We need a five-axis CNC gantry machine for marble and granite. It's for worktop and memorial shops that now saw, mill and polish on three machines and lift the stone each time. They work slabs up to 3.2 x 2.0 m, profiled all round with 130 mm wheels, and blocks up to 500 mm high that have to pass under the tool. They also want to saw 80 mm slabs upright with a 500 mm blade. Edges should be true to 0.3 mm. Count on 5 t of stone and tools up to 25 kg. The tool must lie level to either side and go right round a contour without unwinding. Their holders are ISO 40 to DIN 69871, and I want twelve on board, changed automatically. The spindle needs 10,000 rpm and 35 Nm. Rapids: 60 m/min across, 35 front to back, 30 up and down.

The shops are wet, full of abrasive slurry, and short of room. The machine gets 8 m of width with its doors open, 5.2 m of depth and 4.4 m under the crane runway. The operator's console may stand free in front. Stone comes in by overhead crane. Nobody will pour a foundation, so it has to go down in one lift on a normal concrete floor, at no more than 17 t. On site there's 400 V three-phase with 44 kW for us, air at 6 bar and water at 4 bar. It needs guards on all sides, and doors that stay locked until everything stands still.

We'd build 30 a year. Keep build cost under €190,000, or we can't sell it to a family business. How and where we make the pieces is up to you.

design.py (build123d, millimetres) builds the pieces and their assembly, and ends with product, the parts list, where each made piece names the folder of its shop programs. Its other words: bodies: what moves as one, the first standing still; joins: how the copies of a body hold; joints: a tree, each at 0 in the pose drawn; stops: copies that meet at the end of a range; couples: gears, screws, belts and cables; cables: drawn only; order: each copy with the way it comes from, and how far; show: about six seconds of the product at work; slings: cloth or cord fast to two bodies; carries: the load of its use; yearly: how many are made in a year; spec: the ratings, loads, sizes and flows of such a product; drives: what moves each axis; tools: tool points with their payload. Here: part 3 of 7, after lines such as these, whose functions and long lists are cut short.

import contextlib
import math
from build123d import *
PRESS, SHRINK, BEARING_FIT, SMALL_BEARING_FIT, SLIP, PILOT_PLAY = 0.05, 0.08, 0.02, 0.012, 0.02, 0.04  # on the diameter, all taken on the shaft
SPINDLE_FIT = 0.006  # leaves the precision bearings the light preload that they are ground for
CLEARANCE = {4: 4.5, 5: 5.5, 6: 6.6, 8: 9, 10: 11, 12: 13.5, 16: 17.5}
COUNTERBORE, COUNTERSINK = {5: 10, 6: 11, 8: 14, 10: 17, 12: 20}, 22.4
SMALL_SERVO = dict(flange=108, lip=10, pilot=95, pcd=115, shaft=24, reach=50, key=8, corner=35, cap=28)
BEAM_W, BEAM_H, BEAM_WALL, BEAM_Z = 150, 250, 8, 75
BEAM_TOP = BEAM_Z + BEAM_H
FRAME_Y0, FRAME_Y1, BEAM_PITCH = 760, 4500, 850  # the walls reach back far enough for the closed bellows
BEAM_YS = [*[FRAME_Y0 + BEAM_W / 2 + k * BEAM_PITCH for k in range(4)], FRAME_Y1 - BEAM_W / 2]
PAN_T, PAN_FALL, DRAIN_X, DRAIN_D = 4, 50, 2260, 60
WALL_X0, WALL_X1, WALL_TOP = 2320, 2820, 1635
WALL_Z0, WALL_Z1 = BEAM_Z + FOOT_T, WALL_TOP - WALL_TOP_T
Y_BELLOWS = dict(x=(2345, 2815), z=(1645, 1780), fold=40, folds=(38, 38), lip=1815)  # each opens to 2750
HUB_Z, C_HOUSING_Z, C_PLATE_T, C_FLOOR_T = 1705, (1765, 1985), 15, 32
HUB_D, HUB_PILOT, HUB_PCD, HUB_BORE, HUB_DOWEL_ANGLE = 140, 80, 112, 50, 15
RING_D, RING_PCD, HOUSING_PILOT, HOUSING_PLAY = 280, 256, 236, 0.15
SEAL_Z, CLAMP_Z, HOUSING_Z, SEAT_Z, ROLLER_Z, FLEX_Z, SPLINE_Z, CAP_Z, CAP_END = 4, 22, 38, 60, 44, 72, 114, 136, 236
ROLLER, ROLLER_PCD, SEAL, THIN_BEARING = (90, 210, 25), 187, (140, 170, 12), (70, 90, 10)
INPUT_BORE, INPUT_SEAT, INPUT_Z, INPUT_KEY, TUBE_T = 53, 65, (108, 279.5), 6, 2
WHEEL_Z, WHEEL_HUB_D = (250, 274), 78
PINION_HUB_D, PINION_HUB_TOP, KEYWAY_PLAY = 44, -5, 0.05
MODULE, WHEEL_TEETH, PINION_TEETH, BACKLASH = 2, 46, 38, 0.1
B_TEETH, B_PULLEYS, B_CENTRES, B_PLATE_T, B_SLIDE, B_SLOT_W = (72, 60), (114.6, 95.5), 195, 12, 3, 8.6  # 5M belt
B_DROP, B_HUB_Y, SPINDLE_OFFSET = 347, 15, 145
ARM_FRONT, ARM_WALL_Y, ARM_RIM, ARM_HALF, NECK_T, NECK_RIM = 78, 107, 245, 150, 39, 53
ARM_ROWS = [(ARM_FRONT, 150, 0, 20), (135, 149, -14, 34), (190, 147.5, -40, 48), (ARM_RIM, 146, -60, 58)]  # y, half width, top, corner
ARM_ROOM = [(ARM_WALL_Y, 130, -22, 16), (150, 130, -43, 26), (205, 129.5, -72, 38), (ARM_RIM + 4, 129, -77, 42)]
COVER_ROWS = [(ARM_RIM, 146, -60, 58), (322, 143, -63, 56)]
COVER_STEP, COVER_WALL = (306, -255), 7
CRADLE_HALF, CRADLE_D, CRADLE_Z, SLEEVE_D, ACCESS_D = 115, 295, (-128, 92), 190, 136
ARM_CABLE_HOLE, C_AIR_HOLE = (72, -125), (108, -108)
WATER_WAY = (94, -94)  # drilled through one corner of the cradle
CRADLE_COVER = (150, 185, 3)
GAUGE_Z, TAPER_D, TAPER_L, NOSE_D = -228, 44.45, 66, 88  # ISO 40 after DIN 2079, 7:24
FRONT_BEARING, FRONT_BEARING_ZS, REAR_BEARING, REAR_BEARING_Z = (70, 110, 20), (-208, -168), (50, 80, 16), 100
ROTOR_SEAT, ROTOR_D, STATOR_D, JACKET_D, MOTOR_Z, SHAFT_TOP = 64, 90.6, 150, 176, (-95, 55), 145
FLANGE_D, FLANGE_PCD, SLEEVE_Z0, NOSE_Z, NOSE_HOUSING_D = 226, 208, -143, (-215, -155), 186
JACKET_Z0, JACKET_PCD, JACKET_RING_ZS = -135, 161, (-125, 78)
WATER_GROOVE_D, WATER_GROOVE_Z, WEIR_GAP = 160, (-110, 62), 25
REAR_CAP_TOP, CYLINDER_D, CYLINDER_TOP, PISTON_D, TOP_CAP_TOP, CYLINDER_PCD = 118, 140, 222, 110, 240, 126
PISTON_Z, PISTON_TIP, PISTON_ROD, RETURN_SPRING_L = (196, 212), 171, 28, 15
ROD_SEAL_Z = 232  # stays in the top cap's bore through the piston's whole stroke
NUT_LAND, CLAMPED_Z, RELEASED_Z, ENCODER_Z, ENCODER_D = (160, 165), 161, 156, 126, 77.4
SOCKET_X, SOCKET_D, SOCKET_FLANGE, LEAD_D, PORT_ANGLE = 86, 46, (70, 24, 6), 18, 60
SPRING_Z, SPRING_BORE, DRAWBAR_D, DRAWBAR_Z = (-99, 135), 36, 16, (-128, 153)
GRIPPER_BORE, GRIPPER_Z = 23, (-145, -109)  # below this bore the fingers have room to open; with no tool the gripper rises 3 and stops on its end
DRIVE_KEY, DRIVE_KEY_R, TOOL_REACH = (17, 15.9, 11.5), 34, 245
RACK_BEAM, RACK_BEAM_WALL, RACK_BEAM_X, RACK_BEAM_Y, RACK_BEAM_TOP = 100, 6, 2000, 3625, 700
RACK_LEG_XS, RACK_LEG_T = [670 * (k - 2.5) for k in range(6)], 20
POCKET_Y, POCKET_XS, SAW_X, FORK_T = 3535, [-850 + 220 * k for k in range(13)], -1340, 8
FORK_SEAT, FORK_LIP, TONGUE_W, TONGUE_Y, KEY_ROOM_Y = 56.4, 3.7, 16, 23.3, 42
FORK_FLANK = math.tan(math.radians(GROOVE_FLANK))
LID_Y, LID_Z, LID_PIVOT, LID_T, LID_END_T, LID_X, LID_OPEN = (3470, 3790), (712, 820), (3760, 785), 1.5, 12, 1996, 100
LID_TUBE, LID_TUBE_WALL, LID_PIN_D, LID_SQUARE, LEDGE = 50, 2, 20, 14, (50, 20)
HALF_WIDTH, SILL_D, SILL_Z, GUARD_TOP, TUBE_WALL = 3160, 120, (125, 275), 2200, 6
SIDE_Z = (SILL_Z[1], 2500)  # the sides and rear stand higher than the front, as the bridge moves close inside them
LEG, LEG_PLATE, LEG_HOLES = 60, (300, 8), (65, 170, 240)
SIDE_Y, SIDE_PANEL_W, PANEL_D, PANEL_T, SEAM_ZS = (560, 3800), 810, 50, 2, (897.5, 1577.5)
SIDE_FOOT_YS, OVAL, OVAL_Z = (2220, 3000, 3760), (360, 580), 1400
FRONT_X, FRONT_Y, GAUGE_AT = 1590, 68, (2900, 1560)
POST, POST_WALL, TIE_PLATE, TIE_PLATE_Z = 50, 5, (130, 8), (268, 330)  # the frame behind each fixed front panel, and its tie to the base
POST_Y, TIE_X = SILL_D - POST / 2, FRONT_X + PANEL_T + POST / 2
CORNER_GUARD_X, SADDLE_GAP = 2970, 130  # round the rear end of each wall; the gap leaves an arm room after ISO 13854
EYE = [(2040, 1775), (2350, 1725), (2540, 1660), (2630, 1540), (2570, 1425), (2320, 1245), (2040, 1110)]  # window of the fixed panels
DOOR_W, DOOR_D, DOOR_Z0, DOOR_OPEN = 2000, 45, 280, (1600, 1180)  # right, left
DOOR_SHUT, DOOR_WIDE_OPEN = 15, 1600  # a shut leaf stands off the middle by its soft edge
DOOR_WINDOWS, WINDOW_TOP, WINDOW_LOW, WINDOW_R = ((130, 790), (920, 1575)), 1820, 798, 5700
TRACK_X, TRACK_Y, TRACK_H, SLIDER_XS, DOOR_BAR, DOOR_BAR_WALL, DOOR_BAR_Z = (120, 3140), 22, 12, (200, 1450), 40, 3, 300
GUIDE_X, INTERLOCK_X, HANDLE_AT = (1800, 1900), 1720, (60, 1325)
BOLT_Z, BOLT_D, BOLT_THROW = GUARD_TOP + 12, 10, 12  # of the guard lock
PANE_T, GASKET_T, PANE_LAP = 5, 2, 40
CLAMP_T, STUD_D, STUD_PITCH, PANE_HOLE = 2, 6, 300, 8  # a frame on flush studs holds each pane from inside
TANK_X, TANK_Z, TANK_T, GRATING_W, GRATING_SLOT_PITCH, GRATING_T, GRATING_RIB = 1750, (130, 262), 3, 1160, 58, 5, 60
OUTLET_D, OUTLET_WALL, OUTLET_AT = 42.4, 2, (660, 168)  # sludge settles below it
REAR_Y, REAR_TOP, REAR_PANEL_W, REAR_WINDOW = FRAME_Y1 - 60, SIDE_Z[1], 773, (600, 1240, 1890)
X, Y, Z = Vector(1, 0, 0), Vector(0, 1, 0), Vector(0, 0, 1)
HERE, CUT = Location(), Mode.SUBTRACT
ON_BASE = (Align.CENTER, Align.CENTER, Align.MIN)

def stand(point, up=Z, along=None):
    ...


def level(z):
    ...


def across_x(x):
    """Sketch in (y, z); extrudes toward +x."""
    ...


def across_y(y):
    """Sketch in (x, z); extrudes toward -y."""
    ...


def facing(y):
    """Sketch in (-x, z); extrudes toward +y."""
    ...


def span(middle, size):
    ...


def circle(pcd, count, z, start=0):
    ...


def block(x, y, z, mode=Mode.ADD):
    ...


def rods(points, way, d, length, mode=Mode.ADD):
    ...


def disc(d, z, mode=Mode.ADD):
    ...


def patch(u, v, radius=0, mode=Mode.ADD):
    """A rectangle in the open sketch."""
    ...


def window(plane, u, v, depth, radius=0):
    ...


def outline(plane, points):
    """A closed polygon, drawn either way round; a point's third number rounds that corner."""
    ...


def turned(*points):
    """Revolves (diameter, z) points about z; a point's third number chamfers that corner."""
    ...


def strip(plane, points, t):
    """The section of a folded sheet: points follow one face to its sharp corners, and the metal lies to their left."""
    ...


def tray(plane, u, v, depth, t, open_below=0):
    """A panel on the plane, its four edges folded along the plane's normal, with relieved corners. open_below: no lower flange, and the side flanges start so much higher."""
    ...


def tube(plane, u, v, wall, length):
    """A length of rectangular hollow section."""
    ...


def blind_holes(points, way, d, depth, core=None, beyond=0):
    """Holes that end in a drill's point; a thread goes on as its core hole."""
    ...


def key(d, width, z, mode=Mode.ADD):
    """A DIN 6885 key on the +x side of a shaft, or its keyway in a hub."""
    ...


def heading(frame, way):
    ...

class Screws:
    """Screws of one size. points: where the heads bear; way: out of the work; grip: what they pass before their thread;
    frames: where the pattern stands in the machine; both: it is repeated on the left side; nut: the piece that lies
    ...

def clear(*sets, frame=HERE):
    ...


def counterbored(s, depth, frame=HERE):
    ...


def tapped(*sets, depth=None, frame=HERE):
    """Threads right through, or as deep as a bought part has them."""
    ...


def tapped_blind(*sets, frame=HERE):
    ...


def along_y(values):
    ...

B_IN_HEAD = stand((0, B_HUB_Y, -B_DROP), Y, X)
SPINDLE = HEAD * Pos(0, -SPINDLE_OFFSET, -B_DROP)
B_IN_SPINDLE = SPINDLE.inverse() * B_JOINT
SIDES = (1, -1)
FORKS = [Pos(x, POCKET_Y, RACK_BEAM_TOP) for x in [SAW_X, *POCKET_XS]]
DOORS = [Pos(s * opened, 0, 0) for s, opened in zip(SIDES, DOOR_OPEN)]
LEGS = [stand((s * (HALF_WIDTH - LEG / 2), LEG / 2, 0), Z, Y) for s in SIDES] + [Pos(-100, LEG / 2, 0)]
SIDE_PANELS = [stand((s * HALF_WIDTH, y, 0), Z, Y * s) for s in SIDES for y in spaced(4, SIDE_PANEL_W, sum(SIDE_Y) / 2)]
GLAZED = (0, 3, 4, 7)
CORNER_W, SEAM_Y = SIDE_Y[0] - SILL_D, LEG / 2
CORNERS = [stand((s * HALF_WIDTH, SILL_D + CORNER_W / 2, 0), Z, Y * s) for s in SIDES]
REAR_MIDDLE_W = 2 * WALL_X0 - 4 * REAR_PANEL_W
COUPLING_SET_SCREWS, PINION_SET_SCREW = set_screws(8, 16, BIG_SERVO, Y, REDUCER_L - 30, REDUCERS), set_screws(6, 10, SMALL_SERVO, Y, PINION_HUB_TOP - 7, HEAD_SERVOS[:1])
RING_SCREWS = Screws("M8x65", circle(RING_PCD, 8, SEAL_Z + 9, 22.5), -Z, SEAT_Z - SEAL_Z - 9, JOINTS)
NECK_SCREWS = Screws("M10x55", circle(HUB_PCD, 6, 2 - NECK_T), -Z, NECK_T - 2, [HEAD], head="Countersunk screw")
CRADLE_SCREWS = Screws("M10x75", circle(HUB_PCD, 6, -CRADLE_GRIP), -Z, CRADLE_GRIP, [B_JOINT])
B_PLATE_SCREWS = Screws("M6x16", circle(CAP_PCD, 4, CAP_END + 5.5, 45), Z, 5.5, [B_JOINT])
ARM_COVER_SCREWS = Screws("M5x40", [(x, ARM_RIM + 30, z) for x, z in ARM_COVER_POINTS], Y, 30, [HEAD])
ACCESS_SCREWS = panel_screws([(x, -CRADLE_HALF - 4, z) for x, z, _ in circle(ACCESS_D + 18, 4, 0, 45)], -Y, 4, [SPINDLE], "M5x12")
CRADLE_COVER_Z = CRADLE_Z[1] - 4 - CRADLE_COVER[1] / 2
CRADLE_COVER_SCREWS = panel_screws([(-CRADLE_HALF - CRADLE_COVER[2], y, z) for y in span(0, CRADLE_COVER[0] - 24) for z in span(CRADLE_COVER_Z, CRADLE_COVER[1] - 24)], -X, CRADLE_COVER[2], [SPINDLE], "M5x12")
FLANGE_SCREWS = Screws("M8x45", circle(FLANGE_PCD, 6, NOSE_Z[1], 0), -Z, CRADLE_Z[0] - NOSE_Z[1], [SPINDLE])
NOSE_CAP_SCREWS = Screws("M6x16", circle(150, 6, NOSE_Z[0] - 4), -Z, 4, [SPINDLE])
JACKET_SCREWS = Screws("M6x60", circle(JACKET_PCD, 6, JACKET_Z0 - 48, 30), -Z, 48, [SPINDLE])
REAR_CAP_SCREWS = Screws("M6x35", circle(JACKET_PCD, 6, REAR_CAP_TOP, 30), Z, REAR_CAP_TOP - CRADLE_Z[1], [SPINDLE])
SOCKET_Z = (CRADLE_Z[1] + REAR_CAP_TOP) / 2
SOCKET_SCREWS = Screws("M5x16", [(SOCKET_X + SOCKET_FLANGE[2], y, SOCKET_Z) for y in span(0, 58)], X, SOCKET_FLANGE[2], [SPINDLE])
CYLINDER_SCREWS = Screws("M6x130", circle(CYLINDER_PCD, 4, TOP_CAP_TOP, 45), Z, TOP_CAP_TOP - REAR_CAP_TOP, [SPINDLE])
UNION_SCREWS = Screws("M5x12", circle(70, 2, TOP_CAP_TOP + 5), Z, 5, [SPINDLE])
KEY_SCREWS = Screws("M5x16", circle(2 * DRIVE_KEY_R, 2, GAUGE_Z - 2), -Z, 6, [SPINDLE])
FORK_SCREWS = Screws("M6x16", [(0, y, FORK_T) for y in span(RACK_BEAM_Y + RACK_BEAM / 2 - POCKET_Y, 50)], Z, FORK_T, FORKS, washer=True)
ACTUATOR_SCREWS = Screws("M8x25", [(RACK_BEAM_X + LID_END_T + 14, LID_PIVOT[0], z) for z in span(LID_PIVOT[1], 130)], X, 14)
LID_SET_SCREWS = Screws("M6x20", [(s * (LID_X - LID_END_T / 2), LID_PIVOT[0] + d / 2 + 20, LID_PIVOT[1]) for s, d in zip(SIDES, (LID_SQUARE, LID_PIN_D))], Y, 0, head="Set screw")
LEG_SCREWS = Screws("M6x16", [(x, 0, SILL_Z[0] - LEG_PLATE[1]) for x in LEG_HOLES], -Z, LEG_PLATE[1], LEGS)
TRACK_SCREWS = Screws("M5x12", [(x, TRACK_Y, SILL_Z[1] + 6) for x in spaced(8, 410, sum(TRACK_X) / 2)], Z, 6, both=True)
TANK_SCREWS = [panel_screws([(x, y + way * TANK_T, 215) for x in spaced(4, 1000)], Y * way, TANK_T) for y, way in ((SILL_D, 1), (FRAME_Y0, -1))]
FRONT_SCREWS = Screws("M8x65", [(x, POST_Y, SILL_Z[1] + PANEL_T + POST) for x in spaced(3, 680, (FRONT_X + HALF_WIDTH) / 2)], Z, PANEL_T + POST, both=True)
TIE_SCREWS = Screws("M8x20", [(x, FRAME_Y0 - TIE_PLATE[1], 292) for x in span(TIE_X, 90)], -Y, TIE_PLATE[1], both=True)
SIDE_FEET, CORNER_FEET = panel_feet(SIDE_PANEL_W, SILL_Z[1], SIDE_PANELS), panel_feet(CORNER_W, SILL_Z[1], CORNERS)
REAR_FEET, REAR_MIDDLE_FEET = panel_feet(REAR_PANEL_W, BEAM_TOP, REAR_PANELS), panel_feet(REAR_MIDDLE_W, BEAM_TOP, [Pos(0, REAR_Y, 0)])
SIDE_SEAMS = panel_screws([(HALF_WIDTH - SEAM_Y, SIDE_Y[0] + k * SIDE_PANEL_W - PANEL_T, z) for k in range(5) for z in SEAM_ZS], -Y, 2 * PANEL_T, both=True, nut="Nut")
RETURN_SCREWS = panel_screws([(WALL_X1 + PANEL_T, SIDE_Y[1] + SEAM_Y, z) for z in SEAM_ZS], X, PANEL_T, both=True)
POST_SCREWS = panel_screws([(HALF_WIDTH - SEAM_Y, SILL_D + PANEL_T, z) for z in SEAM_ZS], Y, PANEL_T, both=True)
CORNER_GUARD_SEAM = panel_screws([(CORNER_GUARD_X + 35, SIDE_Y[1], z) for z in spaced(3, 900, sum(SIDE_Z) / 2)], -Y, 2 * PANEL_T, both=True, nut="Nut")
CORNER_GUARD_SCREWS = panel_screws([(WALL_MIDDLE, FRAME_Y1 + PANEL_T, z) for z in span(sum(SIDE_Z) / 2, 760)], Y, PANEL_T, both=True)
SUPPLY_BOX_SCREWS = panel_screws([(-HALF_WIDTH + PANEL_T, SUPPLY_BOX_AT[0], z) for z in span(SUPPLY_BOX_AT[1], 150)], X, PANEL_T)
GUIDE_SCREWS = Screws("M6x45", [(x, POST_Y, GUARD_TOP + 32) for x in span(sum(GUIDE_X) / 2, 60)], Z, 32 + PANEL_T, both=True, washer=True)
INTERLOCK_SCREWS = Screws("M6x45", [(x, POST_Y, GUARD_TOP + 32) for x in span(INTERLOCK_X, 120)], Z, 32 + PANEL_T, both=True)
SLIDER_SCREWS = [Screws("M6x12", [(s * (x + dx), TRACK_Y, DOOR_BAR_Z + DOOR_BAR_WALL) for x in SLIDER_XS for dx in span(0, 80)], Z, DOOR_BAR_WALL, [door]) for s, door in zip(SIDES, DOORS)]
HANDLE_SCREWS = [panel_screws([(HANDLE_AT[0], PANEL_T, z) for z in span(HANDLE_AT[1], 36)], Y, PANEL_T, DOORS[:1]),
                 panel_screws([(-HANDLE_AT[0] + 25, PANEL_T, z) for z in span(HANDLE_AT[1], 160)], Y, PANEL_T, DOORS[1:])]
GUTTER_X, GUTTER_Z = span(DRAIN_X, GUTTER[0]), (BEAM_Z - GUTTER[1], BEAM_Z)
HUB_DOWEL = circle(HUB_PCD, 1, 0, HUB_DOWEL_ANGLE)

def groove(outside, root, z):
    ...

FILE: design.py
def make_cable_tube():
    with BuildPart() as sleeve:
        disc(HUB_BORE, (0, HUB_BORE * 6))
        disc(HUB_BORE - 2 * TUBE_T, (0, HUB_BORE * 6), CUT)
    return sleeve.part


def spur_teeth(teeth):
    """Involute teeth of 20 degrees, one of them on +x."""
    pitch_r, base_r = MODULE * teeth / 2, MODULE * teeth / 2 * math.cos(math.radians(20))
    root_r, tip_r = pitch_r - 1.25 * MODULE, pitch_r + MODULE
    involute = lambda r: math.tan(math.acos(min(base_r / r, 1))) - math.acos(min(base_r / r, 1))
    half = lambda r: (math.pi * MODULE / 2 - BACKLASH) / (2 * pitch_r) + involute(pitch_r) - involute(r)
    polar = lambda r, a: (r * math.cos(a), r * math.sin(a))
    flank = [root_r + 0.6, pitch_r - 0.3, tip_r]
    with BuildSketch() as gear:
        with BuildLine():
            for k in range(teeth):
                a, b = 2 * math.pi * k / teeth, 2 * math.pi * (k + 1) / teeth
                ThreePointArc(*[polar(r, a - half(r)) for r in flank])
                Line(polar(tip_r, a - half(tip_r)), polar(tip_r, a + half(tip_r)))
                ThreePointArc(*[polar(r, a + half(r)) for r in flank[::-1]])
                ThreePointArc(polar(flank[0], a + half(flank[0])), polar(root_r, (a + b) / 2), polar(flank[0], b - half(flank[0])))
        make_face()
    return gear.sketch


def make_c_wheel():
    with BuildPart() as wheel:
        extrude(level(WHEEL_Z[0]) * spur_teeth(WHEEL_TEETH), WHEEL_Z[1] - WHEEL_Z[0], Z)
        disc(WHEEL_HUB_D, (CAP_END, WHEEL_Z[0]))
        disc(INPUT_SEAT, (CAP_END, WHEEL_Z[1]), CUT)
        key(INPUT_SEAT, INPUT_KEY, (CAP_END, WHEEL_Z[1]), CUT)
    return wheel.part


def make_c_pinion():
    z = [HUB_Z + w - C_HOUSING_Z[1] - C_PLATE_T for w in WHEEL_Z]
    with BuildPart() as pinion:
        extrude(level(z[0]) * spur_teeth(PINION_TEETH), z[1] - z[0], Z)
        disc(PINION_HUB_D, (z[1], PINION_HUB_TOP))
        disc(SMALL_SERVO["shaft"], (z[0], PINION_HUB_TOP), CUT)
        key(SMALL_SERVO["shaft"], SMALL_SERVO["key"], (z[0], PINION_HUB_TOP), CUT)
        tapped(PINION_SET_SCREW, depth=PINION_HUB_D / 2)
    return pinion.part


def make_b_motor_plate():
    with BuildPart() as plate:
        with BuildSketch(level(CAP_END)):
            patch(span(0, 124), (-B_CENTRES - 60, 62), 18)
            Circle(THIN_BEARING[1] / 2 - 3, mode=CUT)
            with Locations((0, -B_CENTRES)):
                SlotCenterToCenter(B_SLIDE, SMALL_SERVO["pilot"] + 0.6, rotation=90, mode=CUT)  # the motor slides to tension the belt
                with PolarLocations(SMALL_SERVO["pcd"] / 2, 4, 45, rotate=False):
                    SlotCenterToCenter(B_SLIDE, B_SLOT_W, rotation=90, mode=CUT)
        extrude(amount=B_PLATE_T)
        counterbored(B_PLATE_SCREWS, B_PLATE_T - B_PLATE_SCREWS.grip)
    return plate.part


# ======== Head ========

def arm_section(y, half, top, corner):
    """Round below about the B axis, square above with rounded shoulders."""
    with BuildSketch(across_y(y)) as section:
        with BuildLine():
            FilletPolyline((half, -B_DROP), (half, top), (-half, top), (-half, -B_DROP), radius=corner)
            ThreePointArc((-half, -B_DROP), (0, -B_DROP - half), (half, -B_DROP))
        make_face()
    return section.sketch


def neck(stock):
    """The hood that reaches over the spindle to the C axis, with a swept cheek on each side."""
    nose = ARM_HALF - 2
    with BuildPart() as hood:
        with BuildSketch():
            with BuildLine():
                right = Line((ARM_HALF, ARM_FRONT), (nose, 0))
                TangentArc((nose, 0), (-nose, 0), tangent=right % 1)
                Polyline((-nose, 0), (-ARM_HALF, ARM_FRONT), (ARM_HALF, ARM_FRONT))
            make_face()
        extrude(amount=-200)
        fillet(hood.edges().group_by(Axis.Z)[-1].sort_by(Axis.Y)[:3], ARM_ROWS[0][3])
        if stock:
            extrude(hood.faces().sort_by(Axis.Z)[-1], 2 * stock)
        with BuildSketch(across_x(-ARM_HALF)):
            with BuildLine():
                Polyline((ARM_FRONT, -195), (ARM_FRONT, 5.8), (-160, 1.5), (-160, 2 - NECK_RIM), (-70, -NECK_RIM))  # the stock on top has draft
                TangentArc((-70, -NECK_RIM), (ARM_FRONT, -195), tangent=(90, -2))
            make_face()
        extrude(amount=2 * ARM_HALF, mode=Mode.INTERSECT)
        with BuildPart(mode=CUT) as throat:
            for y, half, top in ((-160, 128, 3.2 - NECK_T), (ARM_FRONT, 123, -1.5 - NECK_T)):
                with BuildSketch(across_y(y)):
                    patch((-half, half), (-260, top), 12)
            loft(ruled=True)
            fillet(throat.edges().group_by(Axis.Y)[-1], 5)
    return hood.part


def arm_room(stock=0):
    """The hollow behind the front wall and the cored bore through it."""
    with BuildPart() as room:
        loft([arm_section(*row) for row in ARM_ROOM])
        fillet(room.edges().group_by(Axis.Y)[0], 5)
        with Locations(stand((0, ARM_WALL_Y - 60, -B_DROP), Y)):
            Cone(HOUSING_PILOT / 2 - stock - 2.5, HOUSING_PILOT / 2 - stock - 0.2, 61, align=ON_BASE)
    return room.part


def arm_casting(stock=0):
    """Parts at the front wall: the hood draws forward, the body backward."""
    with BuildPart() as arm:
        loft([arm_section(*row) for row in ARM_ROWS])
        if stock:
            loft([arm_section(*ARM_ROWS[-1]), arm_section(ARM_RIM + stock, ARM_ROWS[-1][1] - 0.1, ARM_ROWS[-1][2] - 0.1, ARM_ROWS[-1][3])], ruled=True)
        add(neck(stock))
        with Locations(stand((0, ARM_FRONT, -B_DROP), -Y)):
            Cone(RING_D / 2 + 3, RING_D / 2 + 2.5, ARM_FRONT - B_HUB_Y - SEAT_Z + stock, align=ON_BASE)  # seat of the B cartridge
        add(arm_room(stock), mode=CUT)
    return arm.part


def make_head_arm():
    with BuildPart() as arm:
        add(arm_casting())
        rods([(0, B_HUB_Y + SEAT_Z, -B_DROP)], Y, HOUSING_PILOT, 40, CUT)
        tapped_blind(RING_SCREWS, frame=B_IN_HEAD)
        tapped_blind(ARM_COVER_SCREWS)
        rods([(ARM_CABLE_HOLE[0], ARM_FRONT - 1, ARM_CABLE_HOLE[1])], Y, 22, 32, CUT)
        disc(HUB_PILOT, (-7, 0), CUT)
        disc(HUB_BORE - 2, (-NECK_T - 4, 0), CUT)
        blind_holes(HUB_DOWEL, -Z, 8, 12)
        clear(NECK_SCREWS)
        with Locations(*[Pos(p) * Pos(0, 0, -4) for p in NECK_SCREWS.points]):
            Cone(COUNTERSINK / 2 + 4, 5.5, COUNTERSINK / 2 - 1.5, align=ON_BASE, mode=CUT)  # ISO 10642 heads
    return arm.part


def cover_body(rows, step_y, step_z, radius):
    with BuildPart() as body:
        loft([arm_section(*row) for row in rows], ruled=True)
        back = rows[-1][0]
        ramp = [(back + 10, step_z + 45), (back, step_z + 45, 0), (step_y, step_z, 40), (step_y, -600), (back + 10, -600)]
        extrude(outline(across_x(-200), ramp), 400, X, mode=CUT)
        fillet([e for e in body.edges().filter_by(Axis.X) if abs(e.center().Y - back) < 0.01 and abs(e.center().Z - step_z - 45) < 0.01], 40)
        rear = [f for f in body.faces() if f.normal_at().Y > 0.5]
        fillet([e for f in rear for e in f.edges() if sum(e in g.edges() for g in rear) == 1], radius)
    return body.part


def cover_room():
    (y0, *_), (y1, *_), (_, half, top, corner) = *COVER_ROWS, ARM_ROOM[-1]
    return cover_body([(y0 - 4, half, top, corner), (y1 - COVER_WALL, half - 3, top - 3, corner)], COVER_STEP[0] - COVER_WALL, COVER_STEP[1] + 1, 5)


def cover_casting(stock=0):
    y0, half, top, corner = COVER_ROWS[0]
    with BuildPart() as cover:
        add(cover_body(COVER_ROWS, *COVER_STEP, 16))
        if stock:
            loft([arm_section(y0 - stock, half + 0.1, top + 0.1, corner), arm_section(*COVER_ROWS[0])], ruled=True)
        add(cover_room(), mode=CUT)
    return cover.part


def make_arm_cover():
    """Its milled face is bedded in liquid gasket."""
    with BuildPart() as cover:
        add(cover_casting())
        counterbored(ARM_COVER_SCREWS, 60)
    return cover.part


def make_cradle_spacer():
    length, pilot = SPINDLE_OFFSET + B_HUB_Y - CRADLE_HALF, HUB_PILOT - PILOT_PLAY
    with BuildPart() as spacer:
        turned((50, -length - 5), (pilot, -length - 5, 1), (pilot, -length), (180, -length, 1), (250, -14), (250, 0, 1), (HUB_PILOT, 0, 1), (HUB_PILOT, -7), (50, -7))
        clear(CRADLE_SCREWS)
        rods(HUB_DOWEL, -Z, 8, length, CUT)
    return spacer.part


CRADLE_DOWEL = [(B_IN_SPINDLE * Pos(*HUB_DOWEL[0][:2], CRADLE_HALF - SPINDLE_OFFSET - B_HUB_Y)).position]


def cradle_blank():
    with BuildPart() as blank:
        turned((SLEEVE_D, CRADLE_Z[0], 1), (CRADLE_D, CRADLE_Z[0], 3), (CRADLE_D, CRADLE_Z[1], 3), (SLEEVE_D, CRADLE_Z[1], 1))
    return blank.part


def make_cradle():
    with BuildPart() as cradle:
        add(cradle_blank())
        block(span(0, 2 * CRADLE_HALF), span(0, 2 * CRADLE_HALF), CRADLE_Z, Mode.INTERSECT)
        rods([(0, CRADLE_HALF, 0)], -Y, HUB_PILOT, 6, CUT)
        rods([(0, -CRADLE_HALF, 0)], Y, ACCESS_D, 60, CUT)  # a driver reaches the hub's screws through it
        counterbored(CRADLE_SCREWS, 45, B_IN_SPINDLE)
        blind_holes(CRADLE_DOWEL, -Y, 8, 16)
        tapped_blind(FLANGE_SCREWS, ACCESS_SCREWS, CRADLE_COVER_SCREWS)
        rods([(*WATER_WAY, CRADLE_Z[0])], Z, 10.2, CRADLE_Z[1] - CRADLE_Z[0], CUT)
        for z, way in zip(CRADLE_Z, (Z, -Z)):
            rods([(*WATER_WAY, z)], way, 12, 15, CUT)
    return cradle.part


def make_access_cap():
    with BuildPart() as cap:
        turned((0, 0), (ACCESS_D + 34, 0), (ACCESS_D + 34, 4, 0.5), (ACCESS_D - 6, 4), (ACCESS_D - 6, 24, 5), (0, 24))
        rods(circle(ACCESS_D + 18, 4, 0, 45), Z, CLEARANCE[5], 4, CUT)
    return cap.part


def make_cradle_cover():
    with BuildPart() as cover:
        with BuildSketch(across_x(-CRADLE_HALF)):
            patch(span(0, CRADLE_COVER[0]), span(CRADLE_COVER_Z, CRADLE_COVER[1]), 6)
        extrude(amount=-CRADLE_COVER[2])
        clear(CRADLE_COVER_SCREWS)
    return cover.part


# ======== Spindle

FRONT_TOP = FRONT_BEARING_ZS[1] + FRONT_BEARING[2]
WHEEL_TOP = REAR_BEARING_Z + REAR_BEARING[2] + 14
TAPER_TOP_D = round(TAPER_D - TAPER_L * 7 / 24, 1)
COOLANT_PORTS, WEIRS = circle(JACKET_PCD, 2, 0, PORT_ANGLE), [SPINDLE * Rot(0, 0, PORT_ANGLE + s * 90) for s in SIDES]

def make_spindle_shaft():
    front, seat, rear = FRONT_BEARING[0] + SPINDLE_FIT, ROTOR_SEAT + SHRINK, REAR_BEARING[0] + SPINDLE_FIT
    with BuildPart() as shaft:
        turned((TAPER_D, GAUGE_Z), (NOSE_D, GAUGE_Z, 0.5), (NOSE_D, FRONT_BEARING_ZS[0]), (front, FRONT_BEARING_ZS[0]), (front, FRONT_TOP),
               (FRONT_BEARING[0], FRONT_TOP), (FRONT_BEARING[0], FRONT_TOP + 13, 1), (67, FRONT_TOP + 13), (67, MOTOR_Z[0]), (seat, MOTOR_Z[0]), (seat, MOTOR_Z[1], 1),
               (58, MOTOR_Z[1]), (58, REAR_BEARING_Z), (rear, REAR_BEARING_Z), (rear, WHEEL_TOP - 4), (REAR_BEARING[0], WHEEL_TOP - 4), (REAR_BEARING[0], SHAFT_TOP, 1),
               (SPRING_BORE, SHAFT_TOP, 0.5), (SPRING_BORE, SPRING_Z[0]), (DRAWBAR_D + 0.2, SPRING_Z[0]), (DRAWBAR_D + 0.2, GRIPPER_Z[1]),
               (GRIPPER_BORE, GRIPPER_Z[1]), (GRIPPER_BORE, GRIPPER_Z[0]), (TAPER_TOP_D, GRIPPER_Z[0]), (TAPER_TOP_D, GAUGE_Z + TAPER_L))
        block(span(0, 2 * NOSE_D), span(0, 16), (GAUGE_Z, GAUGE_Z + 4), CUT)  # seats of the drive keys
        tapped_blind(KEY_SCREWS)
    return shaft.part


def make_drive_key():
    with BuildPart() as dog:
        block(span(DRIVE_KEY_R, DRIVE_KEY[0]), span(0, DRIVE_KEY[1]), (GAUGE_Z + 4 - DRIVE_KEY[2], GAUGE_Z + 4))
        counterbored(KEY_SCREWS, DRIVE_KEY[2] - KEY_SCREWS.grip)
    return dog.part


def spacer(bore, outside):
    z = (FRONT_BEARING_ZS[0] + FRONT_BEARING[2], FRONT_BEARING_ZS[1])
    with BuildPart() as ring:
        turned((bore, z[0], 0.5), (outside, z[0], 0.5), (outside, z[1], 0.5), (bore, z[1], 0.5))
    return ring.part


def make_inner_spacer():
    return spacer(FRONT_BEARING[0] + 0.15, 84)


def make_outer_spacer():
    return spacer(96, FRONT_BEARING[1] - 0.15)


def make_nose_housing():
    spigot = JACKET_D - PILOT_PLAY  # ground with the bore, and gauged to its sleeve: it lines up the front and rear bearings
    with BuildPart() as nose:
        turned((FRONT_BEARING[1], NOSE_Z[0], 0.5), (NOSE_HOUSING_D, NOSE_Z[0], 1), (NOSE_HOUSING_D, NOSE_Z[1]), (FLANGE_D, NOSE_Z[1], 1), (FLANGE_D, SLEEVE_Z0, 0.5),
               (spigot, SLEEVE_Z0), (spigot, JACKET_Z0, 1), (98, JACKET_Z0), (98, FRONT_TOP), (FRONT_BEARING[1], FRONT_TOP))
        clear(FLANGE_SCREWS)
        tapped_blind(NOSE_CAP_SCREWS)
        counterbored(JACKET_SCREWS, JACKET_Z0 - JACKET_SCREWS.grip - NOSE_Z[0])
    return nose.part


def make_nose_cap():
    z0, spigot = GAUGE_Z + 2, FRONT_BEARING[1] - PILOT_PLAY
    with BuildPart() as cap:
        turned((NOSE_D + 1, z0), (NOSE_HOUSING_D, z0, 3), (NOSE_HOUSING_D, NOSE_Z[0], 0.5), (spigot, NOSE_Z[0]), (spigot, FRONT_BEARING_ZS[0], 0.5),
               (NOSE_D + 6, FRONT_BEARING_ZS[0]), (NOSE_D + 6, NOSE_Z[0]), (NOSE_D + 1, NOSE_Z[0]))  # a gap seal on the shaft's nose
        counterbored(NOSE_CAP_SCREWS, 7)
    return cap.part


def make_spindle_sleeve():
    outside = SLEEVE_D - HOUSING_PLAY
    with BuildPart() as sleeve:
        turned((JACKET_D, SLEEVE_Z0, 1), (FLANGE_D, SLEEVE_Z0, 0.5), (FLANGE_D, CRADLE_Z[0], 0.5), (outside, CRADLE_Z[0]), (outside, CRADLE_Z[1], 1), (JACKET_D, CRADLE_Z[1], 1))
        clear(FLANGE_SCREWS)
    return sleeve.part


def make_cooling_jacket():
    """Screwed to the nose housing, it takes the motor's torque and the pull of the release cylinder."""
    outside, (low, high) = JACKET_D - 0.1, JACKET_RING_ZS
    with BuildPart() as jacket:
        turned((STATOR_D, JACKET_Z0, 1), (outside, JACKET_Z0, 1), *groove(outside, JACKET_D - 5, span(low, 4)), *groove(outside, WATER_GROOVE_D, WATER_GROOVE_Z),
               *groove(outside, JACKET_D - 5, span(high, 4)), (outside, CRADLE_Z[1], 1), (STATOR_D, CRADLE_Z[1], 1))
        tapped_blind(REAR_CAP_SCREWS, JACKET_SCREWS)
        blind_holes([(x, y, CRADLE_Z[1]) for x, y, _ in COOLANT_PORTS], -Z, 8, 10, 6.8, 24)  # M8, on into the water groove
    return jacket.part


def rear_cap_blank():
    spigot, z0, seat, shoulder = STATOR_D - PILOT_PLAY, CRADLE_Z[1], REAR_BEARING[1] - SMALL_BEARING_FIT, REAR_BEARING_Z + REAR_BEARING[2]
    with BuildPart() as blank:
        turned((seat, z0 - 5, 0.5), (spigot, z0 - 5, 1), (spigot, z0), (188, z0, 0.5), (188, REAR_CAP_TOP, 1), (REAR_BEARING[1] - 4, REAR_CAP_TOP, 0.5), (REAR_BEARING[1] - 4, shoulder), (seat, shoulder))
    return blank.part


def make_rear_cap():
    z0 = CRADLE_Z[1]
    with BuildPart() as cap:
        add(rear_cap_blank())
        block((SOCKET_X, SLEEVE_D), span(0, SLEEVE_D), (z0, REAR_CAP_TOP), CUT)  # seat of the motor socket
        clear(REAR_CAP_SCREWS)
        tapped_blind(CYLINDER_SCREWS, SOCKET_SCREWS)
        rods([(x, y, z0) for x, y, _ in COOLANT_PORTS], Z, 10.5, REAR_CAP_TOP - z0, CUT)  # the water fittings pass through and seal on the jacket
        blind_holes([(SOCKET_X, 0, SOCKET_Z)], -X, LEAD_D, 21)  # four leads of 10 mm2 and the thermistor's pair
        blind_holes([(60, 0, z0 - 5)], Z, LEAD_D + 1, 22)
    return cap.part


SENSORS = [stand((0, s * (SPRING_BORE / 2 + 1), z), Y * s) for s, z in zip(SIDES, (RELEASED_Z, CLAMPED_Z))]  # with no tool neither sees the nut's land
ENCODER_HEAD = stand((-ENCODER_D / 2 - 0.3, 0, ENCODER_Z), -X)
PURGE_PORT = stand((-CYLINDER_D / 2, 0, 160), -X)  # air leaves by the gap at the nose and keeps water out


def make_release_cylinder():
    floor = PISTON_Z[0] - RETURN_SPRING_L
    with BuildPart() as cylinder:
        turned((104, REAR_CAP_TOP, 0.5), (CYLINDER_D, REAR_CAP_TOP, 0.5), (CYLINDER_D, CYLINDER_TOP, 0.5), (PISTON_D, CYLINDER_TOP, 1), (PISTON_D, floor), (40, floor), (40, floor - 7), (104, floor - 7))
        clear(CYLINDER_SCREWS)
        for sensor, d in zip([*SENSORS, ENCODER_HEAD], (8, 8, 12)):
            rods([sensor.position], heading(sensor, Z), d, CYLINDER_D / 2, CUT)
        rods([PURGE_PORT.position], X, 8, CYLINDER_D / 2, CUT)
    return cylinder.part


def make_release_piston():
    """Moves 6 to meet the nut and 6.5 with it, between the sensors. Oil at 24 bar on 88 cm2 gives 21 kN against the springs' 16 kN."""
    outside, (z0, z1) = PISTON_D - 0.1, PISTON_Z
    with BuildPart() as piston:
        turned((17, PISTON_TIP), (PISTON_ROD, PISTON_TIP, 0.5), (PISTON_ROD, z0), (outside, z0, 0.5), *groove(outside, PISTON_D - 5, span(sum(PISTON_Z) / 2, 4)), (outside, z1 - 1, 0.5),
               (44, z1 - 1), (44, z1), (29.9, z1), *groove(29.9, 25, span(ROD_SEAL_Z, 4)), (29.9, TOP_CAP_TOP - 2, 0.5), (17, TOP_CAP_TOP - 2))
    return piston.part


RELEASE_PORT = (0, 48)


def make_top_cap():
    spigot = PISTON_D - PILOT_PLAY
    with BuildPart() as cap:
        turned((30, PISTON_Z[1], 1), (spigot, PISTON_Z[1], 0.5), *groove(spigot, PISTON_D - 5, span(CYLINDER_TOP - 5, 4)), (spigot, CYLINDER_TOP),
               (CYLINDER_D, CYLINDER_TOP, 0.5), (CYLINDER_D, TOP_CAP_TOP, 1), (30, TOP_CAP_TOP, 0.5))
        clear(CYLINDER_SCREWS)
        tapped_blind(UNION_SCREWS)
        rods([(*RELEASE_PORT, PISTON_Z[1])], Z, 6.8, TOP_CAP_TOP - PISTON_Z[1], CUT)
        rods([(*RELEASE_PORT, TOP_CAP_TOP)], -Z, 8, 10, CUT)
    return cap.part


def make_drawbar():
    with BuildPart() as bar:
        turned((6, DRAWBAR_Z[0]), (DRAWBAR_D, DRAWBAR_Z[0], 1), (DRAWBAR_D, DRAWBAR_Z[1], 1), (6, DRAWBAR_Z[1]))  # water runs through it
    return bar.part


def make_drawbar_nut():
    with BuildPart() as nut:
        turned((DRAWBAR_D, SPRING_Z[1]), (SPRING_BORE - 1, SPRING_Z[1], 0.5), *groove(SPRING_BORE - 1, 27, (SHAFT_TOP + 1.5, NUT_LAND[0])),  # the sensors read its upper land
               (SPRING_BORE - 1, NUT_LAND[1], 0.5), (DRAWBAR_D, NUT_LAND[1]))
    return nut.part


# ======== Tool rack ========

RACK_BEAM_BACK, RACK_BEAM_Z = RACK_BEAM_Y + RACK_BEAM, (RACK_BEAM_TOP - RACK_BEAM, RACK_BEAM_TOP)


def make_rack_beam():
    with BuildPart() as beam:
        tube(across_x(-RACK_BEAM_X), (RACK_BEAM_Y, RACK_BEAM_BACK), RACK_BEAM_Z, RACK_BEAM_WALL, 2 * RACK_BEAM_X)
        for frame in FORKS:
            tapped(FORK_SCREWS, frame=frame)
    return beam.part


def make_fork_ledge():
    with BuildPart() as ledge:
        block(span(0, 2 * RACK_BEAM_X - 100), (RACK_BEAM_Y - LEDGE[0], RACK_BEAM_Y), (RACK_BEAM_TOP - LEDGE[1], RACK_BEAM_TOP))
    return ledge.part


def make_rack_leg():
    y = BEAM_YS[3] + BEAM_W / 2
    with BuildPart() as leg:
        edge = [(y, WALL_Z0 + 65), (y + 30, WALL_Z0 + 65), (RACK_BEAM_BACK - 14, RACK_BEAM_Z[0]), (RACK_BEAM_Y + 14, RACK_BEAM_Z[0]), (y, BEAM_TOP - 2 * BEAM_WALL)]
        extrude(outline(across_x(-RACK_LEG_T / 2), edge), RACK_LEG_T, X)
    return leg.part


def make_rack_end():
    y, z = LID_PIVOT
    with BuildPart() as end:
        edge = [(RACK_BEAM_Y - 8, RACK_BEAM_Z[0] - 8, 8), (y + 50, RACK_BEAM_Z[0] - 8, 20), (y + 50, z + 90, 20), (y - 50, z + 90, 20), (RACK_BEAM_Y - 8, RACK_BEAM_TOP + 8, 8)]
        extrude(outline(across_x(RACK_BEAM_X), edge), LID_END_T, X)
        rods([(RACK_BEAM_X, y, z)], X, 24, LID_END_T, CUT)
        tapped(ACTUATOR_SCREWS)
    return end.part


def make_rack_lid():
    with BuildPart() as lid:
        extrude(strip(across_x(-LID_X), [(LID_Y[1], LID_Z[1]), (LID_Y[0], LID_Z[1]), (LID_Y[0], LID_Z[0])], LID_T), 2 * LID_X, X)
    return lid.part


def make_lid_tube():  # carries the actuator's torque along the lid
    top, reach = LID_Z[1] - LID_T, LID_X - LID_END_T
    with BuildPart() as stiffener:
        tube(across_x(-reach), span(LID_PIVOT[0], LID_TUBE), (top - LID_TUBE, top), LID_TUBE_WALL, 2 * reach)
    return stiffener.part


def lid_end(x):
    top = LID_Z[1] - LID_T
    edge = [(LID_Y[0] + LID_T, top, 6), (LID_Y[0] + LID_T, top - 50), (LID_Y[1], top - 66, 12), (LID_Y[1], top)]
    extrude(outline(across_x(x), edge), LID_END_T, X)
    rods([(x + LID_END_T / 2, LID_Y[1], LID_PIVOT[1])], -Y, LID_SET_SCREWS.d, LID_Y[1] - LID_PIVOT[0], CUT)


def make_lid_arm():
    with BuildPart() as arm:
        lid_end(-LID_X)
        rods([(-LID_X, *LID_PIVOT)], X, LID_PIN_D, LID_END_T, CUT)
    return arm.part


def make_lid_lever():
    x = LID_X - LID_END_T
    with BuildPart() as lever:
        lid_end(x)
        window(across_x(x), *[span(c, LID_SQUARE + 0.3) for c in LID_PIVOT], LID_END_T, 1)  # square 14 of ISO 5211
    return lever.part


def make_lid_pin():
    with BuildPart() as pin:
        turned((0, 0), (LID_PIN_D - 0.03, 0, 0.5), (LID_PIN_D - 0.03, 36, 0.5), (0, 36))
    return pin.part


def fork_blank():
    half = [(24, RACK_BEAM_BACK - POCKET_Y - 8, 6), (24, 88, 10), (40, 40, 20), (40, -20, 3), (32, -20, 2), (26.6, -10), (26.6, 0)]
    with BuildPart() as blank:
        extrude(outline(Plane.XY, half + [(-p[0], *p[1:]) for p in half[::-1]]), FORK_T, Z)
        disc(FORK_SEAT, (0, FORK_T), CUT)
        window(Plane.XY, span(0, 26), (10, 84), FORK_T, 2)
        with BuildSketch() as tongue:
            patch(span(0, TONGUE_W), (TONGUE_Y, 90), 2)
        extrude(tongue.sketch, FORK_T)
        clear(FORK_SCREWS)
    return blank.part


def make_tool_fork():
    """Two springy jaws snap into the V groove of an ISO 40 holder and carry it by the upper flank. The tongue enters one of its
    key slots and keeps it clocked; the spindle's key comes down above the tongue."""
    low, high = FORK_SEAT / 2, FORK_SEAT / 2 + (FORK_T - FORK_LIP) / FORK_FLANK
    with BuildPart() as fork:
        add(fork_blank())
        with Locations((0, 0, FORK_LIP)):
            Cone(low, high, FORK_T - FORK_LIP, align=ON_BASE, mode=CUT)
        extrude(outline(across_y(0), [(-low, FORK_LIP), (low, FORK_LIP), (high, FORK_T), (-high, FORK_T)]), FORK_SEAT, -Y, mode=CUT)
        with BuildSketch(level(FORK_LIP)):
            with Locations((0, KEY_ROOM_Y / 2)):
                SlotCenterToCenter(KEY_ROOM_Y, TONGUE_W + 2, rotation=90)
        extrude(amount=FORK_T, mode=CUT)
    return fork.part


# ======== Guards ========

def make_right_sill():
    with BuildPart() as sill:
        tube(across_x(0), (0, SILL_D), SILL_Z, TUBE_WALL, HALF_WIDTH)
        tapped(TRACK_SCREWS, FRONT_SCREWS, TANK_SCREWS[0])
        tapped(LEG_SCREWS, frame=LEGS[0])
        rods([(abs(LEGS[2].position.X + x), LEG / 2, SILL_Z[0]) for x in LEG_HOLES], Z, LEG_SCREWS.d, TUBE_WALL, CUT)
    return sill.part


def make_left_sill():
    return mirror(make_right_sill(), Plane.YZ)


def make_leg():
    with BuildPart() as leg:
        tube(level(0), span(0, LEG), span(0, LEG), TUBE_WALL, SILL_Z[0] - LEG_PLATE[1])
    return leg.part


def make_leg_plate():
    with BuildPart() as plate:
        block((-LEG / 2, LEG_PLATE[0] - LEG / 2), span(0, LEG), (SILL_Z[0] - LEG_PLATE[1], SILL_Z[0]))
        clear(LEG_SCREWS)
    return plate.part


def make_side_rail():
    with BuildPart() as rail:
        tube(facing(SILL_D), (-HALF_WIDTH, LEG - HALF_WIDTH), SILL_Z, TUBE_WALL, SIDE_Y[1] + PANEL_D - SILL_D)
        tapped(LEG_SCREWS, frame=LEGS[0])
        tapped(CORNER_FEET, frame=CORNERS[0])
        for frame in SIDE_PANELS[:4]:
            tapped(SIDE_FEET, frame=frame)
    return rail.part


def make_foot_web():
    x = HALF_WIDTH - LEG / 2
    with BuildPart() as web:
        extrude(outline(across_y(-6), [(x - 70, 8), (x + 70, 8), (x + 20, SILL_Z[0] - 40, 30), (x + 20, SILL_Z[0]), (x - 20, SILL_Z[0]), (x - 20, SILL_Z[0] - 40, 30)]), 12, Y)
    return web.part


def make_foot_sole():
    x = HALF_WIDTH - LEG / 2
    with BuildPart() as sole:
        with BuildSketch():
            patch(span(x, 170), span(0, 120), 10)
            with Locations(*[(x, y) for y in span(0, 70)]):
                Circle(11, mode=CUT)  # M20 floor anchors
        extrude(amount=8)
    return sole.part


def door_window(u):
    """Square above; the lower edge follows one arc across the door."""
    low = lambda x: (x, WINDOW_LOW + WINDOW_R - math.sqrt(WINDOW_R ** 2 - x ** 2))
    with BuildSketch() as opening:
        with BuildLine():
            ThreePointArc(low(u[0]), low(sum(u) / 2), low(u[1]))
            Polyline(low(u[1]), (u[1], WINDOW_TOP), (u[0], WINDOW_TOP), low(u[0]))
        make_face()
        fillet(opening.vertices(), 8)
    return opening.sketch


def eye_window():
    with BuildSketch() as opening:
        with BuildLine():
            for k in (6, 4, 2):
                ThreePointArc(*EYE[k - 2:k + 1][::-1])
            Line(EYE[0], EYE[-1])
        make_face()
        fillet(opening.vertices(), 30)
    return opening.sketch


def plain_window(width, z, radius):
    with BuildSketch() as opening:
        patch(span(0, width), z, radius)
    return opening.sketch


INNER_WINDOW, OUTER_WINDOW, EYE_WINDOW = door_window(DOOR_WINDOWS[0]), door_window(DOOR_WINDOWS[1]), eye_window()
OVAL_WINDOW, BACK_WINDOW = plain_window(OVAL[0], span(OVAL_Z, OVAL[1]), OVAL[0] / 2 - 10), plain_window(REAR_WINDOW[0], REAR_WINDOW[1:], 15)


def stud_points(opening):
    """Evenly spaced round an opening, from the middle of its top."""
    rim = Wire(offset(opening, PANE_LAP / 2).edges())
    start, count = rim.param_at_point(rim.closest_points(Vertex(rim.bounding_box().center().X, 2 * GUARD_TOP, 0))[0]), 2 * math.ceil(rim.length / STUD_PITCH / 2)
    return [(round(p.X), round(p.Y), 0) for p in (rim @ ((start + k / count) % 1) for k in range(count))]


REAR_GLASS = Pos(0, REAR_Y + PANEL_T, 0) * Rot(0, 0, 180)
WINDOWS = {  # each opening, and the outer faces of the sheets that have it; all but the first of each are mirror images
    "Inner": (INNER_WINDOW, DOORS), "Outer": (OUTER_WINDOW, DOORS), "Eye": (EYE_WINDOW, along_y([FRONT_Y] * 2)),
    "Oval": (OVAL_WINDOW, [SIDE_PANELS[k] for k in GLAZED]), "Rear": (BACK_WINDOW, [REAR_GLASS])}
STUD_POINTS = {shape: stud_points(opening) for shape, (opening, _) in WINDOWS.items()}
GASKET, PANE, CLAMP = [(y, y + t) for y, t in ((PANEL_T, GASKET_T), (PANEL_T + GASKET_T, PANE_T), (PANEL_T + GASKET_T + PANE_T, CLAMP_T))]
PANE_STUDS = {shape: [Screws(f"M{STUD_D}x20", [(-x if k else x, 0, z) for x, z, _ in STUD_POINTS[shape]], -Y, CLAMP[1], [frame], head="Stud", nut="Nut") for k, frame in enumerate(frames)]
              for shape, (_, frames) in WINDOWS.items()}


def cut_window(shape, y=0):
    extrude(across_y(y) * WINDOWS[shape][0], PANEL_T, Y, mode=CUT)
    rods([(x, y, z) for x, z, _ in STUD_POINTS[shape]], Y, STUD_D, PANEL_T, CUT)


def glazing(shape, thickness, ring=False):
    """A pane, or the ring of its gasket or clamp."""
    with BuildPart() as pane:
        with BuildSketch():
            add(WINDOWS[shape][0])
            offset(amount=PANE_LAP)
            if ring:
                add(WINDOWS[shape][0], mode=CUT)
        extrude(amount=thickness, dir=Z)
        rods(STUD_POINTS[shape], Z, CLEARANCE[STUD_D] if ring else PANE_HOLE, thickness, CUT)
    return pane.part


def make_inner_pane():
    return glazing("Inner", PANE_T)


def make_outer_pane():
    return glazing("Outer", PANE_T)


def make_eye_pane():
    return glazing("Eye", PANE_T)


def make_oval_pane():
    return glazing("Oval", PANE_T)


def make_rear_pane():
    return glazing("Rear", PANE_T)


def make_inner_gasket():
    return glazing("Inner", GASKET_T, True)


def make_outer_gasket():
    return glazing("Outer", GASKET_T, True)


def make_eye_gasket():
    return glazing("Eye", GASKET_T, True)


def make_oval_gasket():
    return glazing("Oval", GASKET_T, True)


def make_rear_gasket():
    return glazing("Rear", GASKET_T, True)


def make_inner_clamp():
    return glazing("Inner", CLAMP_T, True)


def make_outer_clamp():
    return glazing("Outer", CLAMP_T, True)


def make_eye_clamp():
    return glazing("Eye", CLAMP_T, True)


def make_oval_clamp():
    return glazing("Oval", CLAMP_T, True)


def make_rear_clamp():
    return glazing("Rear", CLAMP_T, True)


def panel(width, z, feet, opening=None, more=None):
    with BuildPart() as sheet:
        tray(facing(0), span(0, width), z, PANEL_D, PANEL_T)
        rods([(-width / 2, SEAM_Y, seam) for seam in SEAM_ZS], X, CLEARANCE[6], width, CUT)
        clear(feet)
        if opening:
            cut_window(opening)
        if more:
            clear(more[0], frame=more[1])
    return sheet.part


GUARD_Z = (SILL_Z[1], GUARD_TOP)


def make_side_panel():
    return panel(SIDE_PANEL_W, SIDE_Z, SIDE_FEET)


def make_window_panel():
    return panel(SIDE_PANEL_W, SIDE_Z, SIDE_FEET, "Oval")


def make_inlet_panel():
    return panel(SIDE_PANEL_W, SIDE_Z, SIDE_FEET, "Oval", (SUPPLY_BOX_SCREWS, SIDE_PANELS[4].inverse()))


def make_corner_panel():
    return panel(CORNER_W, SIDE_Z, CORNER_FEET)


def make_rear_panel():
    return panel(REAR_PANEL_W, (BEAM_TOP, REAR_TOP), REAR_FEET)


def make_rear_window_panel():
    return panel(REAR_MIDDLE_W, (BEAM_TOP, REAR_TOP), REAR_MIDDLE_FEET, "Rear")


def make_right_return():
    with BuildPart() as sheet:
        tray(facing(SIDE_Y[1]), (-HALF_WIDTH, -WALL_X1), SIDE_Z, PANEL_D, PANEL_T)
        clear(RETURN_SCREWS, SIDE_SEAMS, CORNER_GUARD_SEAM)
        window(facing(SIDE_Y[1]), (-WALL_X0, -Y_BELLOWS["x"][1] - SADDLE_GAP), (WALL_TOP, 2 * SIDE_Z[1]), PANEL_D, 10)  # the saddle and the bridge pass
    return sheet.part


def make_left_return():
    return mirror(make_right_return(), Plane.YZ)


def make_corner_guard():  # closes the guard round the saddle at the rear end of its stroke
    x, y = CORNER_GUARD_X, SIDE_Y[1] + PANEL_T
    with BuildPart() as guard:
        extrude(strip(level(SIDE_Z[0] + 7), [(WALL_X0, FRAME_Y1), (x, FRAME_Y1), (x, y), (x + 60, y)], PANEL_T), SIDE_Z[1] - SIDE_Z[0] - 14, Z)
        clear(CORNER_GUARD_SEAM, CORNER_GUARD_SCREWS)
    return guard.part


def front_panel(gauge):
    with BuildPart() as sheet:
        tray(facing(FRONT_Y), (-HALF_WIDTH, -FRONT_X), GUARD_Z, SILL_D - FRONT_Y, PANEL_T)
        cut_window("Eye", FRONT_Y)
        clear(FRONT_SCREWS, GUIDE_SCREWS, INTERLOCK_SCREWS)
        if gauge:
            rods([(GAUGE_AT[0], FRONT_Y, GAUGE_AT[1])], Y, 20.5, PANEL_T, CUT)
    return sheet.part


def make_right_front():
    return front_panel(True)


def make_left_front():
    return mirror(front_panel(False), Plane.YZ)


POST_SPAN, FRONT_ROOM = span(POST_Y, POST), ((FRONT_X + PANEL_T, HALF_WIDTH - PANEL_T), (GUARD_Z[0] + PANEL_T, GUARD_Z[1] - PANEL_T))


def front_rail(z):
    tube(across_x(FRONT_ROOM[0][0]), POST_SPAN, (z, z + POST), POST_WALL, FRONT_ROOM[0][1] - FRONT_ROOM[0][0])


def make_front_bottom_rail():
    with BuildPart() as rail:
        front_rail(FRONT_ROOM[1][0])
        clear(FRONT_SCREWS)
    return rail.part


def make_front_top_rail():
    with BuildPart() as rail:
        front_rail(FRONT_ROOM[1][1] - POST)
        tapped(GUIDE_SCREWS, INTERLOCK_SCREWS)
    return rail.part


def make_front_post():
    (_, x), (z0, z1) = FRONT_ROOM
    with BuildPart() as post:
        tube(level(z0 + POST), (x - POST, x), POST_SPAN, POST_WALL, z1 - z0 - 2 * POST)
        tapped(POST_SCREWS)
    return post.part


def make_sill_tie():
    with BuildPart() as tie:
        tube(facing(SILL_D), span(-TIE_X, POST), (FRONT_ROOM[1][0], FRONT_ROOM[1][0] + POST), POST_WALL, FRAME_Y0 - TIE_PLATE[1] - SILL_D)
    return tie.part


def make_tie_plate():
    with BuildPart() as plate:
        with BuildSketch(across_y(FRAME_Y0)):
            patch(span(TIE_X, TIE_PLATE[0]), TIE_PLATE_Z, 6)
        extrude(amount=TIE_PLATE[1])
        clear(TIE_SCREWS)
    return plate.part


def door(handle_holes):
    with BuildPart() as leaf:
        tray(facing(0), (-DOOR_W, 0), (DOOR_Z0, GUARD_TOP), DOOR_D, PANEL_T, DOOR_BAR_Z - DOOR_Z0)
        cut_window("Inner")
        cut_window("Outer")
        rods([(abs(p.X), 0, p.Z) for p in handle_holes.points], Y, CLEARANCE[6], PANEL_T, CUT)
    return leaf.part


def make_right_door():
    return door(HANDLE_SCREWS[0])


def make_left_door():
    return mirror(door(HANDLE_SCREWS[1]), Plane.YZ)


def make_door_bar():
    with BuildPart() as bar:
        tube(across_x(6), span(TRACK_Y, DOOR_BAR), (DOOR_BAR_Z, DOOR_BAR_Z + DOOR_BAR), DOOR_BAR_WALL, DOOR_W - 12)
        clear(SLIDER_SCREWS[0])
        rods(*SLIDER_SCREWS[0].seen(HERE, DOOR_BAR_WALL - DOOR_BAR), 13, DOOR_BAR_WALL, CUT)  # the screws go in through the upper wall
    return bar.part


def make_door_mullion():
    foot = DOOR_BAR_Z + DOOR_BAR
    with BuildPart() as post:
        tube(level(foot), span((DOOR_WINDOWS[0][1] + DOOR_WINDOWS[1][0]) / 2, DOOR_BAR), span(TRACK_Y, DOOR_BAR), DOOR_BAR_WALL, GUARD_TOP - 2 * PANEL_T - foot)
    return post.part


FIN_T, FIN_H, TAG_D = 6, 16, 8
TAG_AT = (INTERLOCK_X - 35 - DOOR_SHUT, DOOR_D - 2, GUARD_TOP + FIN_H / 2)  # faces the switch only when the door is shut


def make_door_fin():
    """Runs in the guide; its two ears end the door's travel, and the bolt of the guard lock enters its notch when the door is shut."""
    inner, outer, ear = GUIDE_X[0] - DOOR_WIDE_OPEN, GUIDE_X[1] - DOOR_SHUT, GUARD_TOP + 30
    with BuildPart() as fin:
        edge = [(inner - 40, GUARD_TOP), (outer + 40, GUARD_TOP), (outer + 40, ear, 8), (outer, ear), (outer, GUARD_TOP + FIN_H),
                (inner, GUARD_TOP + FIN_H), (inner, ear), (inner - 40, ear, 8)]
        extrude(outline(across_y(DOOR_D - 2), edge), FIN_T, -Y)
        rods([TAG_AT], -Y, TAG_D + 0.1, FIN_T, CUT)
        window(across_y(DOOR_D - 2), span(INTERLOCK_X - DOOR_SHUT, BOLT_D + 3), (BOLT_Z - BOLT_D / 2 - 1, ear), FIN_T, 1)
    return fin.part


def make_door_guide():
    with BuildPart() as guide:
        block(GUIDE_X, (DOOR_D - 20, SILL_D), (GUARD_TOP, GUARD_TOP + 32))
        block(GUIDE_X, (0, FRONT_Y), (GUARD_TOP, GUARD_TOP + 3), CUT)
        block(GUIDE_X, span(DOOR_D - 2 - FIN_T / 2, FIN_T + 0.6), (GUARD_TOP, GUARD_TOP + FIN_H + 2), CUT)
        clear(GUIDE_SCREWS)
    return guide.part


def make_water_tank():
    with BuildPart() as tank:
        tray(level(TANK_Z[0]), (-TANK_X, TANK_X), (SILL_D, FRAME_Y0), TANK_Z[1] - TANK_Z[0], TANK_T)  # the corners are seam-welded
        clear(*TANK_SCREWS)
        rods([(-TANK_X, *OUTLET_AT)], X, OUTLET_D, 2 * TANK_X, CUT)
    return tank.part


def make_tank_outlet():  # pours into the gutter
    start = TANK_X - TANK_T
    with BuildPart() as pipe:
        rods([(start, *OUTLET_AT)], X, OUTLET_D, GUTTER_X[0] + 20 - start)
        rods([(start, *OUTLET_AT)], X, OUTLET_D - 2 * OUTLET_WALL, DRAIN_X - start, CUT)
    return pipe.part


GRATING_Y, RIB_Z = (SILL_D + 12, FRAME_Y0 - 12), (SILL_Z[1] - GRATING_T - GRATING_RIB, SILL_Z[1] - GRATING_T)


def make_grating_spine():
    with BuildPart() as spine:
        block(span(0, GRATING_W - 2 * GRATING_T), span(sum(GRATING_Y) / 2, GRATING_T), RIB_Z)
    return spine.part


def make_grating_end():
    (y0, y1), (z0, z1) = (GRATING_Y[0] + GRATING_T, GRATING_Y[1] - GRATING_T), RIB_Z
    with BuildPart() as end:
        extrude(outline(across_x(GRATING_W / 2), [(y0, z0), (y1, z0), (y1, z1, 12), (y0, z1, 12)]), GRATING_T, -X)
    return end.part


def make_grating():
    (y0, y1), foot = GRATING_Y, TANK_Z[0] + TANK_T
    with BuildPart() as grating:
        extrude(strip(across_x(-GRATING_W / 2), [(y1, foot), (y1, SILL_Z[1]), (y0, SILL_Z[1]), (y0, foot)], GRATING_T), GRATING_W, X)
        with BuildSketch(level(SILL_Z[1])):
            with Locations((0, (y0 + y1) / 2)):
                with GridLocations(GRATING_SLOT_PITCH, 285, GRATING_W // GRATING_SLOT_PITCH - 1, 2):
                    SlotOverall(265, 24, rotation=90)
        extrude(amount=-GRATING_T, mode=CUT)
    return grating.part
